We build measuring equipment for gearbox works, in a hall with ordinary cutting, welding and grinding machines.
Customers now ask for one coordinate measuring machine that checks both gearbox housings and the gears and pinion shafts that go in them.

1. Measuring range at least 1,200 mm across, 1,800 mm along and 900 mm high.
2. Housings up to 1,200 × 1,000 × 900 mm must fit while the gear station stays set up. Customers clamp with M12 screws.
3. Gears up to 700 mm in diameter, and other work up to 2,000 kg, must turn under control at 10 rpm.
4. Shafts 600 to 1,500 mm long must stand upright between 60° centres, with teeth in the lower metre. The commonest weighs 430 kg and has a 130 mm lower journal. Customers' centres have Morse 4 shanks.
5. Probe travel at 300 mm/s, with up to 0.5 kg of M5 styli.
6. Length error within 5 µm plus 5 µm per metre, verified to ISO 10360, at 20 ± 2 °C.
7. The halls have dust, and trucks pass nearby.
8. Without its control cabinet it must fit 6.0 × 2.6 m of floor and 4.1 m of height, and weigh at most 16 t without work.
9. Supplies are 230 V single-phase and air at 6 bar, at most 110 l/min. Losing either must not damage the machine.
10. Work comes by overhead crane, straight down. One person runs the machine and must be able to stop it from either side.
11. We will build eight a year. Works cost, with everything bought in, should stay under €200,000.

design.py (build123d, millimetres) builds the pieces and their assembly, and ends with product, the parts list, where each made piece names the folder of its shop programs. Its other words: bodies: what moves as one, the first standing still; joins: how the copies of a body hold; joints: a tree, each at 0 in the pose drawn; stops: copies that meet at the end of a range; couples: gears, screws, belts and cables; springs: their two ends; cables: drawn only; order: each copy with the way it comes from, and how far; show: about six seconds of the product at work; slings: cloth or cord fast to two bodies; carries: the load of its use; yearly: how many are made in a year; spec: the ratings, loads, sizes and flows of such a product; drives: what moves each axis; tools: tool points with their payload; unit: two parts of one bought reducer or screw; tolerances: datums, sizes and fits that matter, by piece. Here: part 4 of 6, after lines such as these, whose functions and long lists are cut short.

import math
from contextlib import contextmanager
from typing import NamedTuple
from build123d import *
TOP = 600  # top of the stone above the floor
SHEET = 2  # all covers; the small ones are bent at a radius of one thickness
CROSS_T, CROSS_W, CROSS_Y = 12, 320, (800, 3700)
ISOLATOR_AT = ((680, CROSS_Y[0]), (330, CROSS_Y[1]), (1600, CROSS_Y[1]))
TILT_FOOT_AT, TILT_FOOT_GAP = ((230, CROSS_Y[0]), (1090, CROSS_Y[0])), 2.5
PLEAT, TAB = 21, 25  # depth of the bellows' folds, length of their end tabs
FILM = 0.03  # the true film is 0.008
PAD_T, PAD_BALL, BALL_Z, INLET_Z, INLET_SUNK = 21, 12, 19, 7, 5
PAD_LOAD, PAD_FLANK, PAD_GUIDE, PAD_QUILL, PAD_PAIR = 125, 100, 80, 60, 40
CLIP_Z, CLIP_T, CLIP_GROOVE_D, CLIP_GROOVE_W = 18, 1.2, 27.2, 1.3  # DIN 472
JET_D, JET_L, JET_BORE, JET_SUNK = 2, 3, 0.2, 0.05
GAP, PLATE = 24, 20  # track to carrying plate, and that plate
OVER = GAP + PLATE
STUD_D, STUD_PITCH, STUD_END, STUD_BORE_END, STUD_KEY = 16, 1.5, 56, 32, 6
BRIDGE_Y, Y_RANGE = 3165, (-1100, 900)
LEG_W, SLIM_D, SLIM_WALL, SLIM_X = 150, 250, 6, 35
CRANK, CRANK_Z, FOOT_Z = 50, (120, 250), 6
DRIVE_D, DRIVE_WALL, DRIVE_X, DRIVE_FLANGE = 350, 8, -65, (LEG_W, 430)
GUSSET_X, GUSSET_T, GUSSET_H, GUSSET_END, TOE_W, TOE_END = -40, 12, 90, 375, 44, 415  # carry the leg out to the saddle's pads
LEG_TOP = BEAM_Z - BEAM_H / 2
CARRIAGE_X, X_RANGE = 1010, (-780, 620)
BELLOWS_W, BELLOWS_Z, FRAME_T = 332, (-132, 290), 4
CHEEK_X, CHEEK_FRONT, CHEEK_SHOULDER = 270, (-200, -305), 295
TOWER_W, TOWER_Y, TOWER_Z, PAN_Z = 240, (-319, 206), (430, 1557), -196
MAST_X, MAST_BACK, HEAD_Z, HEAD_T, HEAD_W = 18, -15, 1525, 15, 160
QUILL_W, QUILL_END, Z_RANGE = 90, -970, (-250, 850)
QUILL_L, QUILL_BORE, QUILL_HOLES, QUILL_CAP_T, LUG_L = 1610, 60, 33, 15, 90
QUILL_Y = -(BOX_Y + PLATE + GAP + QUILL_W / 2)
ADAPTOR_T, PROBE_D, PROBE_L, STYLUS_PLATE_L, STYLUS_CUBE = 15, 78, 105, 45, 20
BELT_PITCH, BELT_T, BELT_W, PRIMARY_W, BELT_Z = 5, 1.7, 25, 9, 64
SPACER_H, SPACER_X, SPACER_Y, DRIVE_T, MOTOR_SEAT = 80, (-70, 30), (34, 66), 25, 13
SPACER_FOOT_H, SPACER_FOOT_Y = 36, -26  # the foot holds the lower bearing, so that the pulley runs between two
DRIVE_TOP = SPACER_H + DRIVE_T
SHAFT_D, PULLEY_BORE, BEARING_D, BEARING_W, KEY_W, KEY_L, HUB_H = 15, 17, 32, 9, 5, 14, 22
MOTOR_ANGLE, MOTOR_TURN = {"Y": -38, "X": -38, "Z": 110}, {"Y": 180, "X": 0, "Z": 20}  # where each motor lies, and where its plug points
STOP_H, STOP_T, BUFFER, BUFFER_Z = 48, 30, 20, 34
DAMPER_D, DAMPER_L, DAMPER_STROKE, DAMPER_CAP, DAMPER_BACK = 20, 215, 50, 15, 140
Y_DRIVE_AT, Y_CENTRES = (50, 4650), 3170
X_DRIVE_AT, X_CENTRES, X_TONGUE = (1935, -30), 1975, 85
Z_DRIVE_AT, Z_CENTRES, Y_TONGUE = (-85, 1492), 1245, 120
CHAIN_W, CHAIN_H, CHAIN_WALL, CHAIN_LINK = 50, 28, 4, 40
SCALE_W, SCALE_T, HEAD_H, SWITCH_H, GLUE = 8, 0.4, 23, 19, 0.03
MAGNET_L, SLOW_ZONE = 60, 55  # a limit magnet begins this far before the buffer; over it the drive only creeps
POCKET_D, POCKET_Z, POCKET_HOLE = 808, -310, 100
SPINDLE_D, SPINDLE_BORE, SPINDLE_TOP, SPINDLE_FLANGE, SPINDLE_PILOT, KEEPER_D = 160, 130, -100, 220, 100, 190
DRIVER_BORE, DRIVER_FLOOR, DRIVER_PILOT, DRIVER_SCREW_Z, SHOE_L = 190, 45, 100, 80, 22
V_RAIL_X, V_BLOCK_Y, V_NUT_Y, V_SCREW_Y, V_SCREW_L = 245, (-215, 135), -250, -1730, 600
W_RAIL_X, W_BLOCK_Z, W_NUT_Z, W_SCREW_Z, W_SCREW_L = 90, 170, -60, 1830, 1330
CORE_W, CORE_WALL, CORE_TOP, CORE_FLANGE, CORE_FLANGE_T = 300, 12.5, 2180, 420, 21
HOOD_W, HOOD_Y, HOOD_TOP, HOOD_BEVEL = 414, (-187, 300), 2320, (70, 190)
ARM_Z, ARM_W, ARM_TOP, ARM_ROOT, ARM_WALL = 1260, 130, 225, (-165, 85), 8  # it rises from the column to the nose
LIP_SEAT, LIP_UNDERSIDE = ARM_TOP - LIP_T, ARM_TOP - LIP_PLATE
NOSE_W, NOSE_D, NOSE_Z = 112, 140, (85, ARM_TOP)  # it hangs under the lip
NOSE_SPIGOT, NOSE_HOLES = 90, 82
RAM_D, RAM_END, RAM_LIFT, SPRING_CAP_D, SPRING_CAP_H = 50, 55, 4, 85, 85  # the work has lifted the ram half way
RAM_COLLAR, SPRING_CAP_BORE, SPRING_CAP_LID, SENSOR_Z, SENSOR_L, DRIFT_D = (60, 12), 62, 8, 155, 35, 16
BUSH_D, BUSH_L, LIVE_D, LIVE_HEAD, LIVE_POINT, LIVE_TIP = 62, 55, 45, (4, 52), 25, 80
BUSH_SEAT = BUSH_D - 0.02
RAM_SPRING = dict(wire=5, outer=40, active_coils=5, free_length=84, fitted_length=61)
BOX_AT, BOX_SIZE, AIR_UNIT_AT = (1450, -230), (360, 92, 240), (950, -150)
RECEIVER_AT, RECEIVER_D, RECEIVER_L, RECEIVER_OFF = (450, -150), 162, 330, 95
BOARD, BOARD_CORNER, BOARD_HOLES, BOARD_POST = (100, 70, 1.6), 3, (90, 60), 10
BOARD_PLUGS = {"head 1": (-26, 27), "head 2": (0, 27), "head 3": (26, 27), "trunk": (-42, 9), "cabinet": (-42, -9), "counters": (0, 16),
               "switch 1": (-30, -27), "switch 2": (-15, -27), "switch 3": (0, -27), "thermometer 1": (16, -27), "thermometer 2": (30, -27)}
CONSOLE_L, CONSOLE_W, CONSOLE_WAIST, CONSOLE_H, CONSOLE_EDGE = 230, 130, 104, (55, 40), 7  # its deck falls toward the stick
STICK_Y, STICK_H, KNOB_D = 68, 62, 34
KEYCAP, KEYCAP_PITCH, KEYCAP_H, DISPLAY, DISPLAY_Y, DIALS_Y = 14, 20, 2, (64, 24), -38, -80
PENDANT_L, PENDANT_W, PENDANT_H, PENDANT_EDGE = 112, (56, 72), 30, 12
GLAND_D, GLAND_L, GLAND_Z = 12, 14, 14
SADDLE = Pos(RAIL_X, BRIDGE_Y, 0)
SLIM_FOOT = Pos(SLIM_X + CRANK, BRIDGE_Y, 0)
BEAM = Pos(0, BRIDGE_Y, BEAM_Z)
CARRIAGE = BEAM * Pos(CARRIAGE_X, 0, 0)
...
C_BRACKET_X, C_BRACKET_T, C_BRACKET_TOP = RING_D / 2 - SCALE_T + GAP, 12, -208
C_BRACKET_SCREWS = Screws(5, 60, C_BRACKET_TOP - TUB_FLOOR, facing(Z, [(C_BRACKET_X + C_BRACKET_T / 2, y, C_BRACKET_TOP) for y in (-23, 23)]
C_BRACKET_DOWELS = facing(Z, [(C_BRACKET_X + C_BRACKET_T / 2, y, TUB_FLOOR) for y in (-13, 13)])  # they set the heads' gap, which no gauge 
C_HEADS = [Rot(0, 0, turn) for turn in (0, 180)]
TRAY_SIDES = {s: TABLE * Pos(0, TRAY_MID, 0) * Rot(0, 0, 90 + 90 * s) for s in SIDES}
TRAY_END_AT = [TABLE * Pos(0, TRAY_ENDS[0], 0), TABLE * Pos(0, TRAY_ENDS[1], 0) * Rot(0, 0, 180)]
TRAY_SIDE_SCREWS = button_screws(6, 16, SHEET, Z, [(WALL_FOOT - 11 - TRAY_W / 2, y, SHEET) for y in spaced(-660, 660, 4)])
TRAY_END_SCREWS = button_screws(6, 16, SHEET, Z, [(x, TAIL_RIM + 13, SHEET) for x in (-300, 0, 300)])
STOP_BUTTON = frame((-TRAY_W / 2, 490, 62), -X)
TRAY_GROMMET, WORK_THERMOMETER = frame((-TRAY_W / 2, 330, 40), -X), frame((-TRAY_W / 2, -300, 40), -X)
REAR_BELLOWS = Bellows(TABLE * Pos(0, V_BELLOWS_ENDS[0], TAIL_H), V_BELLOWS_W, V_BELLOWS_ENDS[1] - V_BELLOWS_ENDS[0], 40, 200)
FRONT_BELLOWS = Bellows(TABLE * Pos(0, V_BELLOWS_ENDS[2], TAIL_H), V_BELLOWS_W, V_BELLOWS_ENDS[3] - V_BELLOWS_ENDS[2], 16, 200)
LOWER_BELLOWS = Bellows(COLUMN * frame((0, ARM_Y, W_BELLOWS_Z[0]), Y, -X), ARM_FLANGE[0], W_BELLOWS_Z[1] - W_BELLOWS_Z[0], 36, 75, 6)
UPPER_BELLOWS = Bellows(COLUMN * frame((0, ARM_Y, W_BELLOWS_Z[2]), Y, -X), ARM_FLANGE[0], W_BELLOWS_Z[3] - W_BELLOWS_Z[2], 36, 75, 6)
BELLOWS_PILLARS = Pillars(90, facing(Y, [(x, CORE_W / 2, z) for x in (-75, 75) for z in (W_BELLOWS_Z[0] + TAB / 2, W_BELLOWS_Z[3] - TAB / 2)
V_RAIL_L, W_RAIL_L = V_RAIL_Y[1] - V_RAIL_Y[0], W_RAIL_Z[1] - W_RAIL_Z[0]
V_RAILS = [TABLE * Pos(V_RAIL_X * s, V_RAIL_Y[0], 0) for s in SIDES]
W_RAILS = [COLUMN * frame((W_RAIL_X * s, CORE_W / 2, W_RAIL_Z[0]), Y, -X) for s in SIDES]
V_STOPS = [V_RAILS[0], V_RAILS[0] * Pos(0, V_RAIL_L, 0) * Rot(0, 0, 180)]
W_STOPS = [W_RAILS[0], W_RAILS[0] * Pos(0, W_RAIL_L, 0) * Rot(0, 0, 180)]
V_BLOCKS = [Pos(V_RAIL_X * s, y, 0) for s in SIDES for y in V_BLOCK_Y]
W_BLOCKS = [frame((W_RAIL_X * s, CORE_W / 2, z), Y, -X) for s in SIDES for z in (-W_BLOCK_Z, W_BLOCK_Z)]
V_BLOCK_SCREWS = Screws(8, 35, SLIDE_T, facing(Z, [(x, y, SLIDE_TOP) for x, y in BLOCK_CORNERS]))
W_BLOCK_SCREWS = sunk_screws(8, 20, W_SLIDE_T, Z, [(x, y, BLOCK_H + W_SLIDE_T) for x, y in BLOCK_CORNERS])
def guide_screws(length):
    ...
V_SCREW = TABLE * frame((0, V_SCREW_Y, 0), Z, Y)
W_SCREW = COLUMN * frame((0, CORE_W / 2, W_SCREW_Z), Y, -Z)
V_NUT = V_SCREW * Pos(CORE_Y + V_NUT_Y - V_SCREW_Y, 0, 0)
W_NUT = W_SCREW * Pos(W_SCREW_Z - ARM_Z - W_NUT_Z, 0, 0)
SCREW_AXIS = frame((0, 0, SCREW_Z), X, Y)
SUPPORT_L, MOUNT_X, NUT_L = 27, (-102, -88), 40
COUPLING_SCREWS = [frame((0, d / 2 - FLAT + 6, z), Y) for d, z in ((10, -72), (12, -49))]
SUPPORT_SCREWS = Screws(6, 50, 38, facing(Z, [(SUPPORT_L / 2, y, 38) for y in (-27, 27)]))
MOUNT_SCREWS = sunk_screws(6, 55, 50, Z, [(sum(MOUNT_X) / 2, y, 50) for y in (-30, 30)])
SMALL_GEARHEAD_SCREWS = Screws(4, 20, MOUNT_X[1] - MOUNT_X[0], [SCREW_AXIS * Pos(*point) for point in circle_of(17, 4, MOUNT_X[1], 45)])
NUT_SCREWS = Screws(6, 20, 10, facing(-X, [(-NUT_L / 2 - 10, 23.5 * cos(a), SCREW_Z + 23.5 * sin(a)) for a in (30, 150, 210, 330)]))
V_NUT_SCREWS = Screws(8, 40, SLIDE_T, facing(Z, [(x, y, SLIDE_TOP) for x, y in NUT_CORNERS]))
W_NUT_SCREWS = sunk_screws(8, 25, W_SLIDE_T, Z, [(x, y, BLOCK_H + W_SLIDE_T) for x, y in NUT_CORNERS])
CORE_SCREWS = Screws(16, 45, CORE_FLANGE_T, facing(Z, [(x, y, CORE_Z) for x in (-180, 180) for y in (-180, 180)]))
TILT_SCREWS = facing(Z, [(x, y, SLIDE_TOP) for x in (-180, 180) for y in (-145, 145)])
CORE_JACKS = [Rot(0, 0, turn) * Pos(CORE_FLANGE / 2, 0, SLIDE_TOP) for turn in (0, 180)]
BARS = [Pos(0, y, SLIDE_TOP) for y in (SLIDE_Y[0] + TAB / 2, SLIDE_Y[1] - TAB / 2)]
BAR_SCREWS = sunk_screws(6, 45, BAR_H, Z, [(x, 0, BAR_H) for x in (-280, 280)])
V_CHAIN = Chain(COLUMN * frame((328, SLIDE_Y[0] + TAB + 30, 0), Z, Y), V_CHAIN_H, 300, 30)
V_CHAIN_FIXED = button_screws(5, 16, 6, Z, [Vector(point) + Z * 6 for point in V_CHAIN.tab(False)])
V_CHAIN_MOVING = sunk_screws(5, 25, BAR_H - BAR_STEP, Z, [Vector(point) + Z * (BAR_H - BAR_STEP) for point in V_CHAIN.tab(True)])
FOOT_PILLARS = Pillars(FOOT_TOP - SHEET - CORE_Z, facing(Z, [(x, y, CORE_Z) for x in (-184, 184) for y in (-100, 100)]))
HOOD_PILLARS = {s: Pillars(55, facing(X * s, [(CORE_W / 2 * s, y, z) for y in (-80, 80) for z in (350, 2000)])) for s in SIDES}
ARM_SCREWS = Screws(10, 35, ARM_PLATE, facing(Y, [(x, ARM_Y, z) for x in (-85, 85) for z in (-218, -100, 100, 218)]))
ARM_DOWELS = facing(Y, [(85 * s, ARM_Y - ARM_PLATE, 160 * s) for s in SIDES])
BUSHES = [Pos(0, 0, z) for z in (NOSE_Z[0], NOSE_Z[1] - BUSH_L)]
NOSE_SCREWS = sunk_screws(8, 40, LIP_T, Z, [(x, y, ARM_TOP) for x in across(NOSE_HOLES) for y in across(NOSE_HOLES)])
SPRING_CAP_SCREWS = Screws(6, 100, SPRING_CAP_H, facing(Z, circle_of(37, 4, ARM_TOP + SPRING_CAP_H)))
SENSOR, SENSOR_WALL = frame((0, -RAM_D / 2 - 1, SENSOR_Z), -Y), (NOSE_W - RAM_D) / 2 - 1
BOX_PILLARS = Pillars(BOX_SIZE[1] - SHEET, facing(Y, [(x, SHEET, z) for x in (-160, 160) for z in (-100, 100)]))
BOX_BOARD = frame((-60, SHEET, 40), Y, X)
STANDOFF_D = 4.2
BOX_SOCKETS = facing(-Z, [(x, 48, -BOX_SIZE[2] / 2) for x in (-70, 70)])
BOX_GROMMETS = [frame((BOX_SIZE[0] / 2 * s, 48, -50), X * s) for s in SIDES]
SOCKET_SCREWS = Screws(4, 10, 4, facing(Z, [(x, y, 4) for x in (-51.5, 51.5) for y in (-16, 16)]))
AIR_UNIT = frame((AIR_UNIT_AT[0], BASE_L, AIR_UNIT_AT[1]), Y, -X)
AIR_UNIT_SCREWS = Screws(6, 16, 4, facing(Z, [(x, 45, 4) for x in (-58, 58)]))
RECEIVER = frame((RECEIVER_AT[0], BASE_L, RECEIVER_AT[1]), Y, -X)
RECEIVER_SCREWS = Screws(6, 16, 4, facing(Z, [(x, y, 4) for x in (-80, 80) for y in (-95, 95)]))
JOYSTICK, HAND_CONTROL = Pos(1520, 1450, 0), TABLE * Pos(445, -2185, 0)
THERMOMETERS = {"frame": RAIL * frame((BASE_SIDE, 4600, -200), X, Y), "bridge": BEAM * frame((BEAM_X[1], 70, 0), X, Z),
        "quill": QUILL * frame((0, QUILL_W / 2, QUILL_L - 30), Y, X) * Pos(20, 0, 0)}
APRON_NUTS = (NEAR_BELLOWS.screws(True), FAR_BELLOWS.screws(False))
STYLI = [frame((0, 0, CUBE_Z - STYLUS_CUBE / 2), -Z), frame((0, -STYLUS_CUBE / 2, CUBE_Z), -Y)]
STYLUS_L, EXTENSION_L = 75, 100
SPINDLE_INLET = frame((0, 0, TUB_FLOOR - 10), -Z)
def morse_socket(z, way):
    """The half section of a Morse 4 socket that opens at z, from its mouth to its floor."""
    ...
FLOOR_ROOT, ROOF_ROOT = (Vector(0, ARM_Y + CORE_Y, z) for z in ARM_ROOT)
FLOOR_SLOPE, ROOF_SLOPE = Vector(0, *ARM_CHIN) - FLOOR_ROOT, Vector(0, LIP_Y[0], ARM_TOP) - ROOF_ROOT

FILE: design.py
def make_nose():
    r, spigot, (low, high) = NOSE_D / 2, NOSE_SPIGOT / 2 - 0.02, NOSE_Z
    with BuildPart() as part:
        turned([(0, low), (r, low, 2), (r, LIP_SEAT, 1), (spigot, LIP_SEAT), (spigot, high, 1), (0, high)])
        block(across(NOSE_W), across(NOSE_W), NOSE_Z, Mode.INTERSECT)
        bore(RAM_D + 1, *NOSE_Z)
        bore(BUSH_SEAT, 0, BUSH_L, BUSHES)
        tap(NOSE_SCREWS, SPRING_CAP_SCREWS)
        bore(12, -5, SENSOR_WALL, [SENSOR])
    return part.part


def make_ram_bush():
    with BuildPart() as part:  # its balls are preloaded on the ram, and are not drawn
        turned([(RAM_D / 2 + 0.02, 0, 1), (BUSH_D / 2, 0, 0.5), (BUSH_D / 2, BUSH_L, 0.5), (RAM_D / 2 + 0.02, BUSH_L, 1)])
    return part.part


RAM_GROOVE = (SENSOR_Z - 10, SENSOR_Z + 2)
RAM_SEAT = NOSE_Z[1] + RAM_LIFT + RAM_COLLAR[1]


def make_ram():
    r, collar, stem = RAM_D / 2, RAM_COLLAR[0] / 2, RAM_SEAT + RAM_SPRING["fitted_length"] - RAM_LIFT
    mouth, floor = morse_socket(RAM_END, 1)
    under = NOSE_Z[1] + RAM_LIFT
    with BuildPart() as part:  # carries the upper centre; hardened, and ground to h3 for its ball bushes
        turned([(0, floor[1]), floor, mouth, (r, RAM_END, 1), (r, under), (collar, under), (collar, RAM_SEAT, 1), (14, RAM_SEAT), (14, stem, 1), (0, stem)])
        turned(rectangle((r - 3, r), RAM_GROOVE), CUT)  # the switch sees this groove once the ram has lifted
        bore(DRIFT_D, floor[1], stem)  # a drift knocks the centre out
    return part.part


def make_spring_cap():
    r, room, top = SPRING_CAP_D / 2, SPRING_CAP_BORE / 2, ARM_TOP + SPRING_CAP_H
    with BuildPart() as part:
        turned([(room, ARM_TOP, 0.5), (r, ARM_TOP, 0.5), (r, top, 1), (0, top), (0, top - SPRING_CAP_LID), (room, top - SPRING_CAP_LID)])
        bore(DRIFT_D, ARM_TOP, top)
        clear(SPRING_CAP_SCREWS)
    return part.part


def make_proximity_switch():
    with BuildPart() as part:
        rod(12, 0, SENSOR_L)
    return part.part


# ================================================================ terminal box, air unit and controls
def make_terminal_box():
    w, depth, h = BOX_SIZE
    back, rim = ([(x, y, z) for x, z in rectangle(across(w), across(h))] for y in (0, depth))
    with BuildPart() as part:
        folded([back, *[[back[k - 1], back[k], rim[k], rim[k - 1]] for k in range(4)]], (0, depth, 0))
        bore(CLEARANCE[6], -SHEET, 0, BOX_PILLARS.places)
        clinch_holes(SOCKET_SCREWS.at(*BOX_SOCKETS))
        bore(STANDOFF_D, -SHEET, 0, BOARD_POSTS.at(BOX_BOARD).places)
        bore(40, -SHEET, 0, BOX_GROMMETS)
        with Locations(*BOX_SOCKETS):  # heavy-duty socket, size 16 B
            Box(86, 35, 3 * SHEET, mode=CUT)
    return part.part


def make_box_lid():
    with BuildPart() as part:
        prism(rectangle(across(BOX_SIZE[0]), across(BOX_SIZE[2]), 3), BOX_SIZE[1], BOX_SIZE[1] + SHEET, FRONT)
        clear(BOX_PILLARS.screws)
    return part.part


def make_socket():
    with BuildPart() as part:
        prism(rectangle(across(114), across(43), 4), 0, 4)
        prism(rectangle(across(92), across(43), 5), 4, 28)
        prism(rectangle(across(84), across(35), 3), 10, 28, mode=CUT)
        block(across(84), across(34), (-16, 0))
        clear(SOCKET_SCREWS)
    return part.part


def make_grommet(hole, wall=SHEET):
    r, lip = hole / 2, min(2, hole / 20)
    with BuildPart() as part:
        turned([(r - 3, -wall - 2), (r + lip, -wall - 2), (r + lip, -wall), (r, -wall), (r, 0), (r + 2, 0), (r + 2, 2), (r - 3, 2)])
    return part.part


def make_air_unit():
    """Valve, check valve, two filters, membrane dryer, regulator with gauge, pressure switch and the valve of the table's brake in a row."""
    with BuildPart() as part:
        block(across(140), (-20, 60), (0, 4))
        block(across(250), across(40), (4, 62))
        rod(40, 20, 115, facing(-Y, [(x, 0, 36) for x in (-85, -40)]))
        rod(10, 115, 130, facing(-Y, [(x, 0, 36) for x in (-85, -40)]))
        rod(40, 20, 200, facing(-Y, [(5, 0, 36)]))
        rod(34, 20, 75, facing(-Y, [(55, 0, 36)]))
        rod(28, 20, 45, facing(Y, [(-100, 0, 36)]))
        block((88, 120), (20, 58), (18, 54))
        block((-15, 15), (20, 58), (24, 48))
        rod(48, 62, 84, [Pos(55, 0, 0)])
        bore(8.2, -125, 125, facing(X, [(0, 0, 36)]))
        bore(4.2, 0, 20, facing(-Y, [(x, 0, 36) for x in (85, 105)]))
        clear(AIR_UNIT_SCREWS)
    return part.part


def make_air_receiver():
    r, end, axis = RECEIVER_D / 2, RECEIVER_L / 2, [frame((0, 0, RECEIVER_OFF), X)]
    with BuildPart() as part:  # keeps the bearings afloat for some seconds when the supply fails
        rod(RECEIVER_D, 15 - end, end - 15, axis)
        fillet(part.edges().filter_by(GeomType.CIRCLE), 45)
        rod(24, -end, end, axis)
        for x in (-80, 80):
            block(across(30, x), across(2 * r + 50), (0, 4))
            block(across(4, x), across(r), (4, RECEIVER_OFF))
        bore(8.2, -end, end, axis)
        clear(RECEIVER_SCREWS)
    return part.part


def mushroom(d, place):
    """The head of a stop button, on its collar."""
    with BuildPart(mode=Mode.PRIVATE) as head:
        turned([(0, -4), (0.4 * d, -4), (0.4 * d, 3), (0.25 * d, 3), (0.25 * d, 6), (d / 2, 6), (d / 2, 13, 3), (0, 13)])
    add(place * head.part)


def keys(place, columns, rows):
    with BuildSketch(Plane(place).offset(-1)) as field:
        with GridLocations(KEYCAP_PITCH, KEYCAP_PITCH, columns, rows):
            RectangleRounded(KEYCAP, KEYCAP, 3)
    extrude(field.sketch, KEYCAP_H + 1)


def make_joystick():
    x, y = CONSOLE_W / 2, CONSOLE_L / 2
    deck = frame((0, 0, sum(CONSOLE_H) / 2), (0, CONSOLE_H[0] - CONSOLE_H[1], CONSOLE_L), X)
    stick = deck * Pos(0, STICK_Y, 0)
    with BuildPart() as boot:
        turned([(0, -2), (28, -2), (28, 4), (22, 5), (20, 12), (15, 13), (13, 20), (6, 22), (6, STICK_H - KNOB_D / 2), (0, STICK_H - KNOB_D / 2)])
        with Locations((0, 0, STICK_H - KNOB_D / 2)):
            Sphere(KNOB_D / 2)
    with BuildPart() as part:  # waisted for the hand: stick, keys, display, speed dial and stop button
        prism(both_halves([(x, -y, 22), (x, -y / 2, 80), (CONSOLE_WAIST / 2, 0, 100), (x, y / 2, 50), (x, y, 45)]), 0, CONSOLE_H[0])
        split(bisect_by=Plane(deck), keep=Keep.BOTTOM)
        fillet(part.faces().filter_by(Plane(deck)).edges(), CONSOLE_EDGE)
        add(stick * boot.part)
        keys(deck * Pos(0, 8, 0), 4, 2)
        extrude(outline(rectangle(across(DISPLAY[0]), across(DISPLAY[1], DISPLAY_Y), 2), Plane(deck)), -1.5, mode=CUT)
        mushroom(32, deck * Pos(28, DIALS_Y, 0))
        rod(24, -2, 12, [deck * Pos(-28, DIALS_Y, 0)])
        rod(GLAND_D, -5, GLAND_L, [frame((0, y, GLAND_Z), Y)])
    return part.part


def make_hand_control():
    (tail, head), y = (width / 2 for width in PENDANT_W), PENDANT_L / 2
    top = Pos(0, 0, PENDANT_H)
    with BuildPart() as part:  # egg-shaped: four keys jog column and arm while the side switch is held
        with BuildSketch():
            with Locations((0, y - head)):
                Circle(head)
            with Locations((0, tail - y)):
                Circle(tail)
            make_hull()
        extrude(amount=PENDANT_H)
        fillet(part.edges().group_by(Axis.Z)[-1], PENDANT_EDGE)
        chamfer(part.edges().group_by(Axis.Z)[0], 2)
        keys(top * Pos(0, -14, 0), 2, 2)
        mushroom(26, top * Pos(0, y - head + 4, 0))
        rod(GLAND_D, -5, 2, [frame((-head, y - head, GLAND_Z - 3), -X)])
        rod(GLAND_D, -5, GLAND_L, [frame((0, y, GLAND_Z - 3), Y)])
    return part.part


def make_stop_button():
    with BuildPart() as part:
        turned([(0, -45), (9.5, -45), (9.5, -14), (11, -14), (11, 0), (15, 0), (15, 12), (10, 12), (10, 20), (20, 20), (20, 34, 5), (0, 34)])
    return part.part


# ================================================================ standard parts
def make_screw(kind, d, length):
    head, key = (CAP_HEAD if kind == "Screw" else BUTTON_HEAD)[d]
    high = d if kind == "Screw" else 0.55 * d
    crown = [(head / 2, high, 0.08 * d)] if kind == "Screw" else [(head / 2, 0.15 * high), (0.44 * head, 0.45 * high), (0.62 * key, high)]
    with BuildPart() as part:
        turned([(0, -length), (d / 2, -length, 0.5), (d / 2, 0), (head / 2, 0), *crown, (0, high)])
        hexagon(key, 0.45 * high, high, CUT)
    return part.part


def make_set_screw(d, length, key=0):
    with BuildPart() as part:
        turned([(0, -length), (d / 2, -length, 0.5), (d / 2, 0), (0, 0)])
        if key:
            hexagon(key, -key, 0, CUT)
    return part.part


def make_nut(d, flats, high):
    with BuildPart() as part:
        hexagon(flats, 0, high)
        bore(d, 0, high)
    return part.part


def make_dowel(d, length):
    with BuildPart() as part:
        turned([(0, 0), (d / 2, 0, d / 10), (d / 2, length, d / 10), (0, length)])
    return part.part


def make_washer(d):
    hole, outside, t = WASHER[d]
    with BuildPart() as part:
        turned(rectangle((hole / 2, outside / 2), (0, t)))
    return part.part


def make_clinch_nut():
    with BuildPart() as part:
        turned([(2, -0.9), (CLINCH_HOLE / 2, -0.9), (CLINCH_HOLE / 2, 0), (3.95, 0), (3.95, 2), (2, 2)])
    return part.part


def make_standoff():
    with BuildPart() as part:
        turned(rectangle((1.5, STANDOFF_D / 2), (0, BOARD_POST + SHEET)))
    return part.part


def make_pillar(d, length):
    flats, stud = (10, 10) if d == 6 else (5.5, 6)
    with BuildPart() as part:
        hexagon(flats, 0, length)
        rod(d, -stud, 0)
        bore(d, length - stud, length)
    return part.part


# ================================================================ assembly, step by step
PLACES, BODIES, JOINS, COPY = {}, {}, [], {}
ORDER = []
STEPS, BODY = [ORDER], ["frame"]
ON_FLOOR = Pos(0, 0, TOP)
SCREW_KINDS = {}


def toward(place, way=Z):
    """A direction of a place, in the machine's own frame."""
    return list((place * Pos(way)).position - place.position)


def point(place, *at):
    return list((ON_FLOOR * place * Pos(*at or (0, 0, 0))).position)


def enter(piece, place, body=None):
    PLACES.setdefault(piece, []).append(ON_FLOOR * place)
    name = f"{piece}-{len(PLACES[piece])}"
    BODIES.setdefault(body or BODY[-1], []).append(name)
    return name


def step(names, way, travel, **more):
    STEPS[-1].append({"put": list(names), "from": way, "travel": travel, **more})
    return names


def put(piece, *places, way=Z, travel=150, body=None, **more):
    """Copies of a piece come to their places from their own direction way; those that come alike share a step."""
    names, ways = [enter(piece, place, body) for place in places], [[round(v, 6) for v in toward(place, way)] for place in places]
    for each in sorted(set(map(tuple, ways))):
        step([name for name, other in zip(names, ways) if tuple(other) == each], list(each), travel, **more)
    return names


def put_unit(place, *parts, way=Z, travel=150):
    """The parts of one bought unit, each (piece, body) or (piece, body, place), go in together."""
    return step([enter(piece, own[0] if own else place, body) for piece, body, *own in parts], toward(place, way), travel)


def screw(*sets, at=Location(), body=None, travel=0):
    for s in sets:
        name = f"{s.kind} M{s.d}x{s.length:g}"
        SCREW_KINDS[name] = (s.kind, s.d, s.length)
        if s.washer:
            put(WASHERS[s.d], *[place * Pos(0, 0, -s.washer) for place in s.at(at).places], travel=s.sunk + 5, body=body)
        put(name, *s.at(at).places, travel=travel or s.length + 5, body=body)


def dowel(holder, at, places, d=8, way=Z):
    name, length = DOWELS[d]
    join("press", *[(pin, holder) for pin in put(name, *[at * place * Pos(0, 0, -length / 2) for place in places], way=way, travel=1.5 * length)])


def stand(pillars, at):
    put(f"Pillar {pillars.length}", *[at * place for place in pillars.places], travel=15)


def join(kind, *pairs):
    JOINS.extend([a, b, kind] for a, b in pairs)


@contextmanager
def body(name):
    BODY.append(name)
    yield
    BODY.pop()


@contextmanager
def group(name, way, travel, **more):
    """What is put inside is built aside, and then goes in as one."""
    STEPS.append([])
    yield
    ORDER.append({"group": name, "steps": STEPS.pop()})
    step(["@" + name], list(way), travel, **more)


def clinch(sheet, *sets):
    """Nuts for these screws are pressed into the back of a sheet."""
    places = [place * Pos(0, 0, -s.grip - SHEET) * Rot(180, 0, 0) for s in sets for place in s.places]
    join("press", *[(nut, sheet) for nut in put("Clinch nut", *places, travel=5)])


def fit_jets(holder, *places):
    join("press", *[(jet, holder) for jet in put("Jet", *[place * Pos(0, 0, JET_SUNK) for place in places], way=-Z, travel=5)])


def fit_pads(at, *sets):
    """Each stud is clipped into its pad; both are screwed in from the side of the track, and locked from behind."""
    for s in sets:
        for k, place in enumerate(at * place * Pos(0, 0, FILM) for place in s.places):
            with group(f"pad {len(PLACES.get('Circlip', [])) + 1}", toward(place, -Z), STUD_END - GAP + 4):
                pad = put(f"Pad {s.d}", place)[0]
                fit_jets(pad, place)
                fitting, way = ("Elbow", -Y * s.last[1]) if k == s.last[0] else ("Tee", Y)
                put(fitting, place * frame((s.d / 2 - INLET_SUNK, 0, INLET_Z), X, way), travel=10)
                if s.sprung:
                    put("Ball", place * Pos(0, 0, BALL_Z), travel=15)
                    put("Light springs" if s.d == PAD_QUILL else "Disc springs", place, travel=15)
                put("Preload screw" if s.sprung else "Ball stud", place, travel=25)
                join("snap", (put("Circlip", place * Pos(0, 0, CLIP_Z), travel=45)[0], pad))
            put("Lock nut", place * Pos(0, 0, OVER - FILM), travel=15)


def fit_sensors(at, head, switch):
    for piece, place in (("Read head", head), ("Limit switch", switch)):
        put(piece, at * place, way=-Z, travel=10)
        screw(sensor_screws(place), at=at)


def lay_scale(name, at, head, switch, way, travel, stone):
    """The tape and two limit magnets lie where the sensors pass."""
    ends = [travel[0] * way, travel[1] * way]
    join("glue", (put(name, at * head * Pos(min(ends) - 20, 0, 0), travel=10)[0], stone))
    join("glue", *[(stone, magnet) for magnet in put("Limit magnet",
            *[at * switch * Pos(end - math.copysign(SLOW_ZONE - MAGNET_L / 2, end - sum(ends) / 2), 0, GLUE) for end in ends], travel=10)])


def fit_stops(places):
    buffers = []
    for place in places:
        with group(f"stop {len(PLACES.get('Stop block', [])) + 1}", toward(place), 60):
            put("Stop block", place)
            buffers += put("Buffer", place * STOP_BUFFER.places[0], travel=15)
        screw(STOP_SCREWS, at=place)
    return buffers


def fit_dampers(places):
    dampers = []
    for place in places:
        with group(f"damper {len(dampers) + 1}", toward(place), 60):
            put("Damper block", place)
            dampers += put("Damper", place * DAMPER, travel=60)
            put("Damper nut", place * DAMPER * Pos(0, 0, -DAMPER_BACK - BUFFER), travel=DAMPER_BACK + 30)
        screw(STOP_SCREWS, at=place)
    return dampers


def fit_jack(at):
    with group(f"jack {len(PLACES.get('Jack block', [])) + 1}", toward(at), 40):
        put("Jack block", at)
        put("Set screw M6x30", at * JACK_SCREW, travel=35)
    screw(JACK_BLOCK_SCREWS, at=at)


def fit_belt_drive(axis, at, centres, plate):
    motor = at * motor_place(axis)
    rotor, shaft, idler = (f"{axis} {name}" for name in ("motor", "shaft", "idler"))
    with group(f"{axis} drive", toward(at), 200):
        spacer = put("Drive spacer", at)[0]
        dowel(spacer, at, SPACER_DOWELS)
        with group(f"{axis} pulley shaft", toward(at), 60):
            spindle = put("Pulley shaft", at, body=shaft)[0]
            put("Key", at * KEYS[0], way=X, travel=6, body=shaft)
            COPY[axis, "pulley"] = put("Belt pulley", at, way=-Z, travel=60, body=shaft)[0]
            put("Set screw M4x6", at * PULLEY_SCREWS[0], travel=10, body=shaft)
            rings = [ring for z, way in ((SPACER_FOOT_H - BEARING_W, -Z), (SPACER_H, Z))
                    for ring in put_unit(at * Pos(0, 0, z), ("Bearing outer", None), ("Bearing inner", shaft), way=way, travel=55)]
        with group(f"{axis} drive plate", toward(at), 60):
            carrier = put(plate, at)[0]
            COPY[axis, "motor"] = put_unit(motor, (f"{axis} motor", None), (f"{axis} motor shaft", rotor), way=-Z, travel=60)
            screw(GEARHEAD_SCREWS, at=motor)
        join("press", *zip(rings, (spacer, spindle, carrier, spindle)))
    screw(SPACER_SCREWS, at=at)
    small = motor * Pos(0, 0, -SPACER_H - MOTOR_SEAT)
    put("Key", at * KEYS[1], way=X, travel=6, body=shaft)
    COPY[axis, "large"] = put("Large pulley", at, travel=45, body=shaft)[0]
    put("Set screw M4x6", at * PULLEY_SCREWS[1], travel=10, body=shaft)
    COPY[axis, "small"] = put("Motor pulley", small, travel=30, body=rotor)[0]
    put("Set screw M4x6", small * PULLEY_SCREWS[1] * Pos(0, 0, -0.5), travel=10, body=rotor)
    COPY[axis, "primary"] = put("Primary belt", at * Rot(0, 0, MOTOR_ANGLE[axis]) * Pos(0, 0, DRIVE_TOP + 8), in_place="threaded")[0]
    far = at * Pos(-centres, 0, 0)
    put("Idler block", far, travel=60)
    screw(IDLER_BLOCK_SCREWS, at=far)
    fit_jack(far * IDLER_JACK)
    COPY[axis, "idler"] = put_unit(far, ("Idler hub", None), ("Idler", idler), travel=40)[1]
    screw(IDLER_SCREW, at=far)


def fit_tongue(axis, at):
    COPY[axis, "tongue"] = put("Tongue", at, travel=40)[0]
    screw(TONGUE_SCREWS, at=at)


def lay_belt(axis, at, tongue, mover):
    """The open belt is threaded round both pulleys, and its ends meet under the clamp."""
    COPY[axis, "belt"] = put(f"{axis} belt", at * Rot(0, 0, 180) * Pos(0, 0, BELT_Z), in_place="threaded")[0]
    with body(mover):
        put("Belt clamp", tongue, travel=40)
        screw(CLAMP_SCREWS, at=tongue)


def fit_board(at):
    put("Signal board", at * Pos(0, 0, BOARD_POST), travel=20)
    screw(BOARD_SCREWS, at=at)


def fit_screw_drive(axis, at, nut, length, mover):
    turning = f"{axis} screw"
    with group(f"{axis} ball screw", toward(at), 80):
        COPY[axis, "screw"] = spindle, _ = put_unit(at * SCREW_AXIS, (f"{axis} ball screw", turning), (f"{axis} ball nut", mover, nut))
        put("Nut housing", nut, way=X, travel=length + 60, body=mover)
        screw(NUT_SCREWS, at=nut, body=mover)
        for x, way in ((-SUPPORT_L, -X), (length, X)):
            place = at * Pos(x, 0, 0)
            join("press", (put_unit(place, ("Screw support", None), ("Support ring", turning, place * SCREW_AXIS), way=way, travel=70)[1], spindle))
        put("Shaft nut", at * Pos(-SUPPORT_L, 0, 0) * SCREW_AXIS, way=-Z, travel=40, body=turning)
        put("Coupling", at * SCREW_AXIS, way=-Z, travel=30, body=turning)
    screw(*[SUPPORT_SCREWS.at(Pos(x, 0, 0)) for x in (-SUPPORT_L, length)], at=at, travel=70)
    with group(f"{axis} motor", toward(at, -X), 30):
        put("Motor mount", at)
        COPY[axis, "motor"] = put_unit(at * SCREW_AXIS, ("Screw motor", None), ("Screw motor shaft", turning), way=-Z, travel=50)
        screw(SMALL_GEARHEAD_SCREWS, at=at)
    screw(MOUNT_SCREWS, at=at)
    put("Set screw M4x6", *[at * SCREW_AXIS * place for place in COUPLING_SCREWS], travel=15, body=turning)


def hang_bellows(name, bellows, ends, lengths=(8, 8)):
    put(name, bellows.place, travel=30, body=ends[0])
    for end, on, length in zip((False, True), ends, lengths):
        screw(bellows.screws(end, length), body=on)


def build_base():
    floor = Pos(0, 0, -TOP)
    sides = [[put(name, PLINTH_TUBES[name].place)[0] for name in names] for names in PLINTH_NAMES]
    join("weld", *[(sides[k - 1][-1], tubes[0]) for k, tubes in enumerate(sides)])
    for k, name in enumerate(("Front cross plate", "Rear cross plate")):
        plate = put(name, floor * Pos(0, CROSS_Y[k], 0))[0]
        join("weld", *[(plate, tube) for tube in (*sides[5][1 - k : 3 - k], *sides[1 + 2 * k])])
    put("Cable tray", floor)
    screw(CABLE_TRAY_SCREWS.at(*[floor * Pos(0, y, 0) for y in CROSS_Y]))
    isolators = [floor * Pos(x, y, 0) for x, y in ISOLATOR_AT]
    names = put("Isolator", *isolators)
    screw(ISOLATOR_SCREWS.at(*isolators))
    for x, y in TILT_FOOT_AT:
        with group(f"tilt foot at {x}", Z, 30):
            put("Tilt foot", floor * Pos(x, y, 0))
            put("Nut M20", floor * Pos(x, y, CROSS_T), way=-Z, travel=40)
    put("Base", Location(), travel=300)
    join("rests", *[("Base-1", name) for name in names])
    put("Plinth hatch", *HATCHES, way=-Y, travel=20)
    screw(HATCH_SCREWS.at(*HATCHES))
    join("glue", *[("Base-1", name) for name in put("Insert", *INSERTS, travel=40)])
    put("Sphere stand", SPHERE_SEAT, travel=30)
    put("Reference sphere", SPHERE_SEAT * Pos(0, 0, 185), travel=20)

def build_table():
    put("Table foot", *[TABLE * Pos(place.position.X, place.position.Y, POCKET_Z) for place in TUB_SCREWS.places], travel=350)
    put("Table housing", TABLE, travel=350)
    screw(TUB_SCREWS, at=TABLE)
    with group("spindle", Z, 300):
        fit_jets(put("Table spindle", TABLE)[0], *[TABLE * place for place in SPINDLE_NOZZLES])
        put("Tee", TABLE * SPINDLE_INLET, travel=10)
    screw(SPINDLE_SCREWS, at=TABLE)
    for k, turn in enumerate(C_HEADS):
        dowel("Table housing-1", TABLE * turn, C_BRACKET_DOWELS, 6)
        with group(f"table read head {k + 1}", Z, 300):
            put("Head bracket", TABLE * turn)
            put("Read head", TABLE * turn * C_HEAD, way=-Z, travel=10)
            screw(sensor_screws(C_HEAD, C_BRACKET_T), at=TABLE * turn)
        screw(C_BRACKET_SCREWS, at=TABLE * turn)
    put("Stator", TABLE, travel=250)
    screw(STATOR_SCREWS, at=TABLE)
    with body("table"), group("sleeve", Z, 250):
        put("Table sleeve", TABLE)
        put("Rotor", TABLE, way=-Z)
        screw(ROTOR_SCREWS, at=TABLE)
        put("Encoder ring", TABLE, way=-Z, travel=30)
        screw(RING_SCREWS, at=TABLE)
    put("Table brake", TABLE)
    screw(BRAKE_SCREWS, at=TABLE)
    with group("keeper", Z, 120):
        put("Keeper", TABLE)
        put("O-ring", TABLE * Pos(0, 0, SPINDLE_TOP - 5), way=-Z, travel=10)
    screw(KEEPER_SCREWS, at=TABLE)
    with group("thrust ring", Z, 150):
        fit_jets(put("Thrust ring", TABLE)[0], *[TABLE * place for place in THRUST_NOZZLES])
        for k, inlet in enumerate(THRUST_JETS):
            put("Elbow" if k == 6 else "Tee", TABLE * inlet, travel=10)
    screw(THRUST_SCREWS, at=TABLE)
    with body("table"):
        put("Faceplate", TABLE)
        screw(FACEPLATE_SCREWS, at=TABLE)
        with group("driver", Z, 150):
            driver = put("Driver", TABLE)[0]
            # A Morse taper holds like a press fit, but is knocked out
            join("press", (put("Centre", TABLE * Pos(0, 0, DRIVER_FLOOR))[0], driver))
        screw(DRIVER_SCREWS, at=TABLE)
        put("Set screw M12x40", *[TABLE * place * Pos(0, 0, 30) for place in DRIVER_CLAMPS], travel=45)
        put("Clamp shoe", *[TABLE * place for place in DRIVER_CLAMPS], way=-Z, travel=15)
        put("Pinion shaft", TABLE)


def build_bridge():
    lay_scale("Y scale", SADDLE, Y_HEAD, Y_SWITCH, 1, Y_RANGE, "Base-1")
    with body("bridge"):
        with group("saddle", Z, 100):
            put("Saddle", SADDLE)
            fit_pads(SADDLE, SADDLE_PADS)
            fit_sensors(SADDLE, Y_HEAD, Y_SWITCH)
        for k, place in enumerate(BRACKETS):
            with group(f"pad bracket {k + 1}", Y * math.copysign(1, place.position.Y), 150):
                put("Pad bracket", SADDLE * place)
                fit_pads(SADDLE * place, Pads(PAD_FLANK, [FLANK_PAD * Rot(0, 0, 180 * ((k < 2) == (place.position.Y > 0)))], k >= 2, (0 if k == 2 else None, 1)))
            screw(BRACKET_SCREWS, at=SADDLE * place)
        with group("drive leg", Z, 100):
            put("Leg flange", SADDLE)
            put("Drive leg", DRIVE_LEG, way=X)
            put("Drive leg plate", SADDLE * Pos(DRIVE_X, 0, LEG_TOP - PLATE), travel=30)
            gussets = put("Leg gusset", *[SADDLE * Pos(GUSSET_X, 0, OVER + PLATE) * Rot(0, 0, turn) for turn in (0, 180)], way=Y, travel=30)
            # MAG; both legs are stress-relieved at 600 C before their ends are faced
            join("weld", ("Drive leg-1", "Leg flange-1"), ("Drive leg plate-1", "Drive leg-1"))
            join("weld", *[(gusset, other) for gusset in gussets for other in ("Drive leg-1", "Leg flange-1")])
        screw(LEG_FLANGE_SCREWS, at=SADDLE)
        put("Leg grommet", SADDLE * frame((DRIVE_X + LEG_W / 2, 0, LEG_HOLE_Z), X), travel=15)
        put("Manifold", SADDLE * SADDLE_MANIFOLD)
        screw(MANIFOLD_SCREWS, at=SADDLE * SADDLE_MANIFOLD)
        with group("Y chain", X, 150):
            put_unit(Y_CHAIN.place, ("Y chain", "frame"), ("Y chain end", None))
            put("Chain hanger", SADDLE, travel=20)
            screw(Y_CHAIN.screws(True, HANGER_T), at=Y_CHAIN.place)
        screw(HANGER_SCREWS, at=SADDLE)
        fit_tongue("Y", Y_TONGUE_AT)
    fit_belt_drive("Y", Y_DRIVE, Y_CENTRES, "Drive plate")
    lay_belt("Y", Y_DRIVE, Y_TONGUE_AT, "bridge")
    COPY["Y", "stops"] = fit_dampers(Y_STOPS)
    with body("bridge"):
        stand(APRON_PILLARS, SADDLE)
        with group("apron", Z, LEG_TOP):
            clinch(put("Apron", SADDLE)[0], *APRON_NUTS)
        screw(APRON_PILLARS.screws, at=SADDLE)
        with group("slim leg", Z, 100):
            put("Leg foot", LEG_FOOT)
            put("Leg plate", SLIM_FOOT * Pos(0, 0, OVER), way=-Z, travel=70)
            put("Leg crank", SLIM_FOOT * frame((0, 0, CRANK_Z[0]), Y, (-CRANK, 0, CRANK_Z[1] - CRANK_Z[0])), way=X)
            put("Slim leg", SLIM_LEG, way=X)
            put("Leg plate", SLIM_FOOT * Pos(-CRANK, 0, LEG_TOP - PLATE), travel=30)
            join("weld", ("Leg plate-1", "Leg foot-1"), ("Leg crank-1", "Leg foot-1"), ("Slim leg-1", "Leg crank-1"), ("Leg plate-2", "Slim leg-1"))
            with group("foot plate", -Z, 70):
                put("Foot plate", SLIM_FOOT)
                fit_pads(SLIM_FOOT, FOOT_PAD)
            screw(FOOT_SCREWS, at=SLIM_FOOT)
        put("Stop button", DRIVE_LEG * LEG_BUTTONS[0], SLIM_LEG * LEG_BUTTONS[1], travel=50)
        dowel("Leg plate-2", BEAM, BEAM_DOWELS[:2], 12)
        dowel("Drive leg plate-1", BEAM, BEAM_DOWELS[2:], 12)
        put("Beam", BEAM)
        screw(BEAM_SCREWS, at=BEAM)
        lay_scale("X scale", CARRIAGE, X_HEAD, X_SWITCH, 1, X_RANGE, "Beam-1")


def build_carriage():
    with body("carriage"):
        with group("carriage", -Y, 350):
            put("Main plate", CARRIAGE)
            put("Mast", CARRIAGE, way=Y)
            screw(MAST_SCREWS, at=CARRIAGE)
            fit_pads(CARRIAGE, BEAM_FRONT_PADS, *QUILL_REAR_PADS)
            with group("top plate", Y, 30):
                put("Top plate", CARRIAGE)
                fit_pads(CARRIAGE, BEAM_TOP_PADS)
            screw(TOP_PLATE_SCREWS, at=CARRIAGE)
            put("Mast rib", CARRIAGE, way=Y, travel=30)
            screw(RIB_SCREWS, at=CARRIAGE)
            for side, name in zip(SIDES, ("Left quill side", "Right quill side")):
                dowel("Main plate-1", CARRIAGE, SIDE_DOWELS[side], way=-Z)
                with group(name.lower(), -Y, 30):
                    put(name, CARRIAGE)
                    fit_pads(CARRIAGE, QUILL_SIDE_PADS[side])
                    if side > 0:
                        fit_sensors(CARRIAGE, Z_HEAD, Z_SWITCH)
                screw(SIDE_SCREWS[side], at=CARRIAGE)
            with group("quill front", -Y, 50):
                put("Quill front", CARRIAGE)
                fit_pads(CARRIAGE, *QUILL_FRONT_PADS)
            screw(*FRONT_SCREWS.values(), at=CARRIAGE)
        with group("rear plate", Y, 50):
            put("Rear plate", CARRIAGE)
            fit_pads(CARRIAGE, BEAM_REAR_PADS)
        screw(REAR_PLATE_SCREWS, at=CARRIAGE)
        with group("bottom plate", -Z, 50):
            put("Bottom plate", CARRIAGE)
            fit_pads(CARRIAGE, BEAM_BOTTOM_PAD)
            fit_sensors(CARRIAGE, X_HEAD, X_SWITCH)
        screw(BOTTOM_FRONT_SCREWS, BOTTOM_REAR_SCREWS, at=CARRIAGE)
        COPY["Z", "stops"] = put("Buffer", CARRIAGE * LOWER_BUFFER.places[0], travel=15)
        fit_tongue("X", X_TONGUE_AT)
    with body("quill"), group("quill", Z, QUILL_L):
        put("Quill", QUILL)
        lay_scale("Z scale", CARRIAGE, Z_HEAD, Z_SWITCH, -1, Z_RANGE, "Quill-1")
        put("Quill cap", QUILL * QUILL_TOP)
        screw(QUILL_CAP_SCREWS, at=QUILL * QUILL_TOP)
        put("Quill lug", QUILL * QUILL_TOP, way=Y)
        screw(LUG_SCREWS, at=QUILL * QUILL_TOP)
    with body("quill"):
        fit_tongue("Z", Z_TONGUE_AT)
    with body("carriage"):
        fit_belt_drive("Z", Z_DRIVE, Z_CENTRES, "Z drive plate")
        lay_belt("Z", Z_DRIVE, Z_TONGUE_AT, "quill")
        put_unit(CARRIAGE * Pos(0, QUILL_Y, HEAD_Z), ("Cylinder barrel", None), ("Cylinder rod", "quill", QUILL), travel=QUILL_L + 100)
        with group("head plate", Z, 50):
            put("Head plate", CARRIAGE)
            COPY["Z", "stops"] += put("Buffer", CARRIAGE * UPPER_BUFFER.places[0], travel=15)
        screw(HEAD_MAST_SCREWS, CYLINDER_SCREW, at=CARRIAGE)
        for piece, place in (("End manifold", MAST_MANIFOLD), ("Regulator", MAST_REGULATOR)):
            put(piece, CARRIAGE * place, travel=20)
            screw(MANIFOLD_SCREWS, at=CARRIAGE * place)
        put("Board post", *BOARD_POSTS.at(CARRIAGE * MAST_BOARD).places, travel=10)
        fit_board(CARRIAGE * MAST_BOARD)
    with body("quill"):
        put("Probe adaptor", QUILL, way=-Z, travel=40)
        put("Nut M8", QUILL * Pos(0, 0, -ADAPTOR_T - 6.8), way=-Z, travel=15)
        put("Probe", QUILL, way=-Z, travel=30)
        screw(PROBE_SCREWS, at=QUILL, travel=PROBE_L + 40)
    with body("bridge"):
        fit_belt_drive("X", X_DRIVE, X_CENTRES, "Drive plate")
        lay_belt("X", X_DRIVE, X_TONGUE_AT, "carriage")
        COPY["X", "stops"] = fit_stops(X_STOPS)
        put("Cable duct", BEAM, way=Y)
        screw(DUCT_SCREW.at(*X_STOPS))
        with body("carriage"):
            with group("X chain", Z, 80):
                put_unit(X_CHAIN.place, ("X chain", "bridge"), ("X chain end", None))
                put("Chain angle", CARRIAGE, way=-Y, travel=20)
                screw(X_CHAIN.screws(True, ANGLE_T), at=X_CHAIN.place)
            screw(ANGLE_SCREWS, at=CARRIAGE)
        screw(X_CHAIN.screws(False, SHEET), at=X_CHAIN.place)
    for (on, place), stone in zip(THERMOMETERS.items(), ("Base-1", "Beam-1", "Quill-1")):
        join("glue", (stone, *put("Thermometer", place * Pos(0, 0, GLUE), travel=5, body=on)))
    with body("carriage"):
        for side, name in zip(SIDES, ("Front tower wall", "Rear tower wall")):
            put(name, CARRIAGE, way=Y * side, travel=50)
            screw(TOWER_FOOT_SCREWS[side], TOWER_HEAD_SCREWS[side], at=CARRIAGE)


def cover_bridge():
    with body("carriage"):
        for side, name in zip(SIDES, ("Left", "Right")):
            stand(CHEEK_PILLARS[side], CARRIAGE)
            stand(COVER_PILLARS[side], CARRIAGE)
            start = CARRIAGE * Rot(0, 0, 90 - 90 * side) * Pos(CHEEK_X, 0, 0)
            with group(f"{name.lower()} cheek", Z, 600):
                folds = put(f"{name} bellows", start, body="bridge")[0]
                for x, way, owner in ((0, -X, "carriage"), (X_BELLOWS_L[side] - FRAME_T, X, "bridge")):
                    join("glue", (put("Bellows frame", start * Pos(x, 0, 0), way=way, travel=10, body=owner)[0], folds))
                put(f"{name} cheek", CARRIAGE, way=-X * side, travel=20)
                screw(CHEEK_FRAME_SCREWS[side], at=CARRIAGE)
            screw(CHEEK_SCREWS[side], CHEEK_PILLARS[side].screws, at=CARRIAGE)
        stand(PAN_PILLARS, CARRIAGE)
        put("Carriage pan", CARRIAGE, way=-Z, travel=1000)
        screw(PAN_PILLARS.screws, at=CARRIAGE)
        for side, name in zip(SIDES, ("Front cover", "Rear cover")):
            spigot = CARRIAGE * Pos(0, TOWER_Y[side > 0] - SHEET * side, TOWER_Z[0]) * Rot(0, 0, 90 + 90 * side)
            with group(name.lower(), Y * side, 50):
                join("weld", (put(name, CARRIAGE)[0], put("Hood spigot", spigot, way=Y, travel=40)[0]))
            screw(COVER_PILLARS[side].screws, at=CARRIAGE)
        stand(LID_PILLARS, CARRIAGE)
        with group("tower hood", Z, TOWER_Z[1] - TOWER_Z[0] + 10):
            halves = put("Tower half", *[CARRIAGE * Pos(0, sum(TOWER_Y) / 2, TOWER_Z[0]) * Rot(0, 0, turn) for turn in (0, 180)], way=-X, travel=50)
            lid = put("Tower lid", CARRIAGE)[0]
            join("weld", halves, *[(lid, half) for half in halves])  # TIG, ground flush
        screw(LID_PILLARS.screws, at=CARRIAGE)
    with body("bridge"):
        put("Leg cover", LEG_FOOT, way=Y, travel=20)
        screw(LEG_COVER_SCREWS, at=LEG_FOOT)
        stand(END_PILLARS, BEAM)
        for place in END_CAPS:
            put("Beam end cap", BEAM * place, way=X, travel=30)
            screw(END_CAP_SCREWS, END_FRAME_SCREWS, at=BEAM * place)
        put("Guide wire", *[BEAM * place for place in WIRES], way=-Z, travel=WIRE_L + 30)
        put("Wire nut", *[BEAM * cap * seat for cap in END_CAPS for seat in WIRE_SEATS], travel=15)
    with body("quill"):
        with group("styli", -Z, 30):
            join("magnet", (put("Stylus plate", QUILL)[0], "Probe-1"))
            put("Stylus extension", QUILL * STYLI[1], travel=10)
            put("Stylus", QUILL * STYLI[0], QUILL * STYLI[1] * Pos(0, 0, EXTENSION_L), travel=10)
    put("Inner wall", *INNER_WALLS, way=-X, travel=80)
    screw(INNER_WALL_SCREWS.at(*INNER_WALLS))
    for k, wall in enumerate(OUTER_WALLS):
        with group(f"outer wall {k + 1}", X, 100):
            put("Outer wall", wall)
            put("Wall post", *[wall * post for post in POSTS], way=X, travel=50)
            screw(POST_WALL_SCREWS.at(*POSTS), at=wall)
    screw(POST_SCREWS.at(*POSTS).at(*OUTER_WALLS), OUTER_WALL_SCREWS.at(*OUTER_WALLS), Y_CHAIN.screws(False, SHEET).at(Y_CHAIN.place))
    for way, name in zip(SIDES, ("Near housing cap", "Far housing cap")):
        with group(name.lower(), Y * way, 100):
            clinch(put(name, CAP_AT[way])[0], FAR_BELLOWS.screws(True) if way > 0 else NEAR_BELLOWS.screws(False))
        screw(CAP_SCREWS[way], at=CAP_AT[way])
    put("Cap grommet", CAP_AT[1] * CAP_GROMMET, travel=10)
    hang_bellows("Near bellows", NEAR_BELLOWS, ("frame", "bridge"))
    hang_bellows("Far bellows", FAR_BELLOWS, ("bridge", "frame"))

def build_tailstock():
    put("V rail", *V_RAILS)
    screw(guide_screws(V_RAIL_L).at(*V_RAILS))
    for place in V_BLOCKS[::-1]:
        put("Guide block", COLUMN * place, way=-Y, travel=V_RAIL_L, body="column")
    COPY["V", "stops"] = fit_stops(V_STOPS)
    fit_screw_drive("V", V_SCREW, V_NUT, V_SCREW_L, "column")
    put_unit(V_CHAIN.place, ("V chain", None), ("V chain end", "column"))
    screw(V_CHAIN_FIXED, at=V_CHAIN.place)
    for side, name in zip(SIDES, ("Left tray wall", "Right tray wall")):
        put(name, TRAY_SIDES[side])
        screw(TRAY_SIDE_SCREWS, at=TRAY_SIDES[side])
    put("Stop button", TRAY_SIDES[1] * STOP_BUTTON, travel=50)
    put("Lock ring", TRAY_SIDES[1] * STOP_BUTTON * Pos(0, 0, -SHEET - 6), way=-Z, travel=50)
    put("Small grommet", TRAY_SIDES[1] * TRAY_GROMMET, travel=10)
    join("magnet", (put("Work thermometer", TRAY_SIDES[1] * WORK_THERMOMETER, travel=10)[0], "Right tray wall-1"))
    for name, place, screws in zip(("rear", "front"), TRAY_END_AT, (REAR_BELLOWS.screws(False), FRONT_BELLOWS.screws(True))):
        with group(f"{name} tray end", toward(place, -Y), 90):
            clinch(put("Tray end", place)[0], screws)
    screw(TRAY_END_SCREWS.at(*TRAY_END_AT))
    with body("column"):
        put("Column slide", COLUMN)
        screw(V_BLOCK_SCREWS.at(*V_BLOCKS).at(COLUMN), V_NUT_SCREWS.at(V_NUT))
        put("Bellows bar", *[COLUMN * place for place in BARS])
        screw(BAR_SCREWS.at(*BARS).at(COLUMN), V_CHAIN_MOVING.at(V_CHAIN.place))
        with group("core", Z, 100):
            flange, core, bed = put("Core flange", COLUMN)[0], put("Column core", COLUMN)[0], put("Rail bed", COLUMN, way=Y, travel=30)[0]
            join("weld", (flange, core), (bed, core))  # MAG; stress-relieved at 600 C before the rails' seats are milled
        put("Set screw M12x40", *[COLUMN * place * Pos(0, 0, 40) for place in TILT_SCREWS], travel=30)
        for place in CORE_JACKS:
            fit_jack(COLUMN * place)
        screw(CORE_SCREWS, at=COLUMN)
    hang_bellows("Rear bellows", REAR_BELLOWS, ("frame", "column"), (8, 10))
    hang_bellows("Front bellows", FRONT_BELLOWS, ("column", "frame"), (10, 8))
    with body("column"):
        stand(FOOT_PILLARS, COLUMN)
        put("Foot cover", COLUMN, travel=CORE_TOP)
        screw(FOOT_PILLARS.screws, at=COLUMN)
        put("W rail", *W_RAILS, travel=40)
        screw(guide_screws(W_RAIL_L).at(*W_RAILS))
        for place in W_BLOCKS:
            put("Guide block", ARM * place, way=Y, travel=1000, body="arm")
        COPY["W", "stops"] = fit_stops(W_STOPS)
        fit_screw_drive("W", W_SCREW, W_NUT, W_SCREW_L, "arm")
    with body("arm"):
        put("Arm slide", ARM, way=Y, travel=30)
        screw(W_BLOCK_SCREWS.at(*W_BLOCKS).at(ARM), W_NUT_SCREWS.at(W_NUT))
        dowel("Arm slide-1", ARM, ARM_DOWELS)
        with group("arm", toward(ARM, Y), 30):
            flange = put("Arm flange", ARM)[0]
            sides = [put("Arm side", NOSE * Pos((ARM_W - ARM_WALL) / 2 * s, 0, 0), way=X * s, travel=20)[0] for s in SIDES]
            floor = put("Arm floor", NOSE * frame(FLOOR_ROOT, X.cross(FLOOR_SLOPE), X), way=-Z, travel=20)[0]
            upright = Vector(0, ROOF_SLOPE.Z, ROOF_SLOPE.Y).normalized()
            roof = put("Arm roof", NOSE * frame(ROOF_ROOT, X.cross(ROOF_SLOPE), X), way=upright, travel=20)[0]
            end, lip = put("Arm end", NOSE, way=Y, travel=20)[0], put("Arm lip", NOSE, travel=50)[0]
            # MAG; stress-relieved at 600 C before its seats are machined
            join("weld", (roof, flange), (roof, lip), (end, lip), *[(side, other) for side in sides for other in (flange, lip, end, floor, roof)])
            with group("nose", -Z, 150):
                put("Nose", NOSE)
                for side, place in zip(SIDES, BUSHES):
                    join("press", (put("Ram bush", NOSE * place, way=Z * side, travel=BUSH_L + 5)[0], "Nose-1"))
                put("Proximity switch", NOSE * SENSOR, travel=SENSOR_L)
                put("Switch nut", NOSE * SENSOR * Pos(0, 0, SENSOR_WALL), travel=15)
            screw(NOSE_SCREWS, at=NOSE)
        screw(ARM_SCREWS, at=ARM)
        with group("ram", Z, 270):
            put("Ram", NOSE, body="ram")
            join("press", (put_unit(UPPER_CENTRE, ("Live centre", "ram"), ("Live point", "live point"), travel=110)[0], "Ram-1"))
        put("Ram spring", NOSE * Pos(0, 0, RAM_SEAT), travel=70)
        put("Spring cap", NOSE, travel=80)
        screw(SPRING_CAP_SCREWS, at=NOSE)
    with body("column"):
        stand(BELLOWS_PILLARS, COLUMN)
        hang_bellows("Lower bellows", LOWER_BELLOWS, ("column", "arm"), (10, 10))
        hang_bellows("Upper bellows", UPPER_BELLOWS, ("arm", "column"), (10, 10))
        for side in SIDES:
            stand(HOOD_PILLARS[side], COLUMN)
        with group("column hood", Z, HOOD_TOP):
            halves = [put(name, COLUMN, way=X * side, travel=50)[0] for side, name in zip(SIDES, ("Left hood half", "Right hood half"))]
            lid = put("Hood lid", COLUMN)[0]
            join("weld", halves, *[(lid, half) for half in halves])  # stitched; the rear seam stays in view
        screw(*[pillars.screws for pillars in HOOD_PILLARS.values()], at=COLUMN)


def build_supply():
    with group("terminal box", Y, 100):
        box = put("Terminal box", BOX)[0]
        clinch(box, SOCKET_SCREWS.at(*BOX_SOCKETS).at(BOX))
        join("press", *[(post, box) for post in put("Standoff", *BOARD_POSTS.at(BOX * BOX_BOARD * Pos(0, 0, -SHEET)).places, way=-Z, travel=20)])
    stand(BOX_PILLARS, BOX)
    fit_board(BOX * BOX_BOARD)
    put("Socket", *[BOX * place for place in BOX_SOCKETS], travel=30)
    screw(SOCKET_SCREWS.at(*BOX_SOCKETS), at=BOX)
    put("Grommet", *[BOX * place for place in BOX_GROMMETS], travel=10)
    put("Box lid", BOX, way=Y, travel=20)
    screw(BOX_PILLARS.screws, at=BOX)
    put("Air unit", AIR_UNIT)
    screw(AIR_UNIT_SCREWS, at=AIR_UNIT)
    put("Air receiver", RECEIVER)
    screw(RECEIVER_SCREWS, at=RECEIVER)
    join("rests", (put("Joystick", JOYSTICK)[0], "Base-1"), (put("Hand control", HAND_CONTROL)[0], "Base-1"))


for build in (build_base, build_table, build_bridge, build_carriage, cover_bridge, build_tailstock, build_supply):
    build()


def placed(name, piece):
    return [place * piece for place in PLACES[name]]


# ================================================================ cables and hoses
CABLES = []
POWER, SIGNAL, AIR = "orange rubber", "black rubber", "blue plastic"


def on(owner, place, *points):
    return [(owner, (ON_FLOOR * place * Pos(*at)).position) for at in points]


def beside(way, offset):
    """The way of a neighbour in the same loom; the offset is square to its first leg."""
    legs = [(b - a).normalized() for (_, a), (_, b) in zip(way, way[1:])]
    offset, result = Vector(offset), []
    for (owner, corner), a, b in zip(way, [legs[0], *legs], [*legs, legs[-1]]):
        mitre = offset - a * offset.dot(a + b) / a.dot(a + b)
        result.append((owner, corner + mitre))
        offset = mitre - b * mitre.dot(b)
    return result


def cable(d, finish, *ways):
    """A cable along straight legs, with its corners rounded at four diameters or as much as the legs allow."""
    way = [station for each in ways for station in each]
    legs = [b - a for (_, a), (_, b) in zip(way, way[1:])]
    turns = [0, *[tan(a.get_angle(b) / 2) for a, b in zip(legs, legs[1:])], 0]
    through = [(*way[0], legs[0])]
    for k, (owner, corner) in enumerate(way[1:-1], 1):
        radius = min(4 * d, *[(legs[j].length - 1) / (turns[j] + turns[j + 1] + 1e-9) for j in (k - 1, k)])
        ends = ((legs[k - 1], -1), (legs[k], 1)) if radius * turns[k] > 0.5 else ((legs[k], 0),)
        through += [(owner, corner + leg.normalized() * radius * turns[k] * side, leg) for leg, side in ends]
    through.append((*way[-1], legs[-1]))
    CABLES.append({"d": d, "finish": finish, "through": [[owner, [round(v, 2) for v in at], [round(v, 4) for v in leg.normalized()]]
            for owner, at, leg in through]})


def in_chain(chain, fixed, moving):
    """The middle of an energy chain, from its fixed to its moving end."""
    low, high, r = CHAIN_H / 2 + 1, chain.height - CHAIN_H / 2 - 1, (chain.height - CHAIN_H) / 2 - 1
    bend = [(r * x, 0, chain.height / 2 + r * z) for x, z in ((tan(22.5), -1), (1, -tan(22.5)), (1, tan(22.5)), (tan(22.5), 1))]
    return on(fixed, chain.place, (-chain.fixed - TAB, 0, low), *bend) + on(moving, chain.place, (-chain.moving - TAB, 0, high))


def plug(owner, board, k, rise=35):
    """A lead comes straight down onto a plug of a signal board."""
    return on(owner, board, (*BOARD_PLUGS[k], BOARD_POST + rise), (*BOARD_PLUGS[k], BOARD_POST + BOARD[2]))


def lead(owner, sensor, length):
    return on(owner, sensor, (28, 0, GAP - 9), (28 + length, 0, GAP - 9))


def tee(owner, at, pads, k, way, run=25):
    """Through the tee of a pad, toward its y or against it."""
    return on(owner, at * pads.places[k], *[(hose_offset(pads.d), run * way * s, INLET_Z + FILM) for s in SIDES])
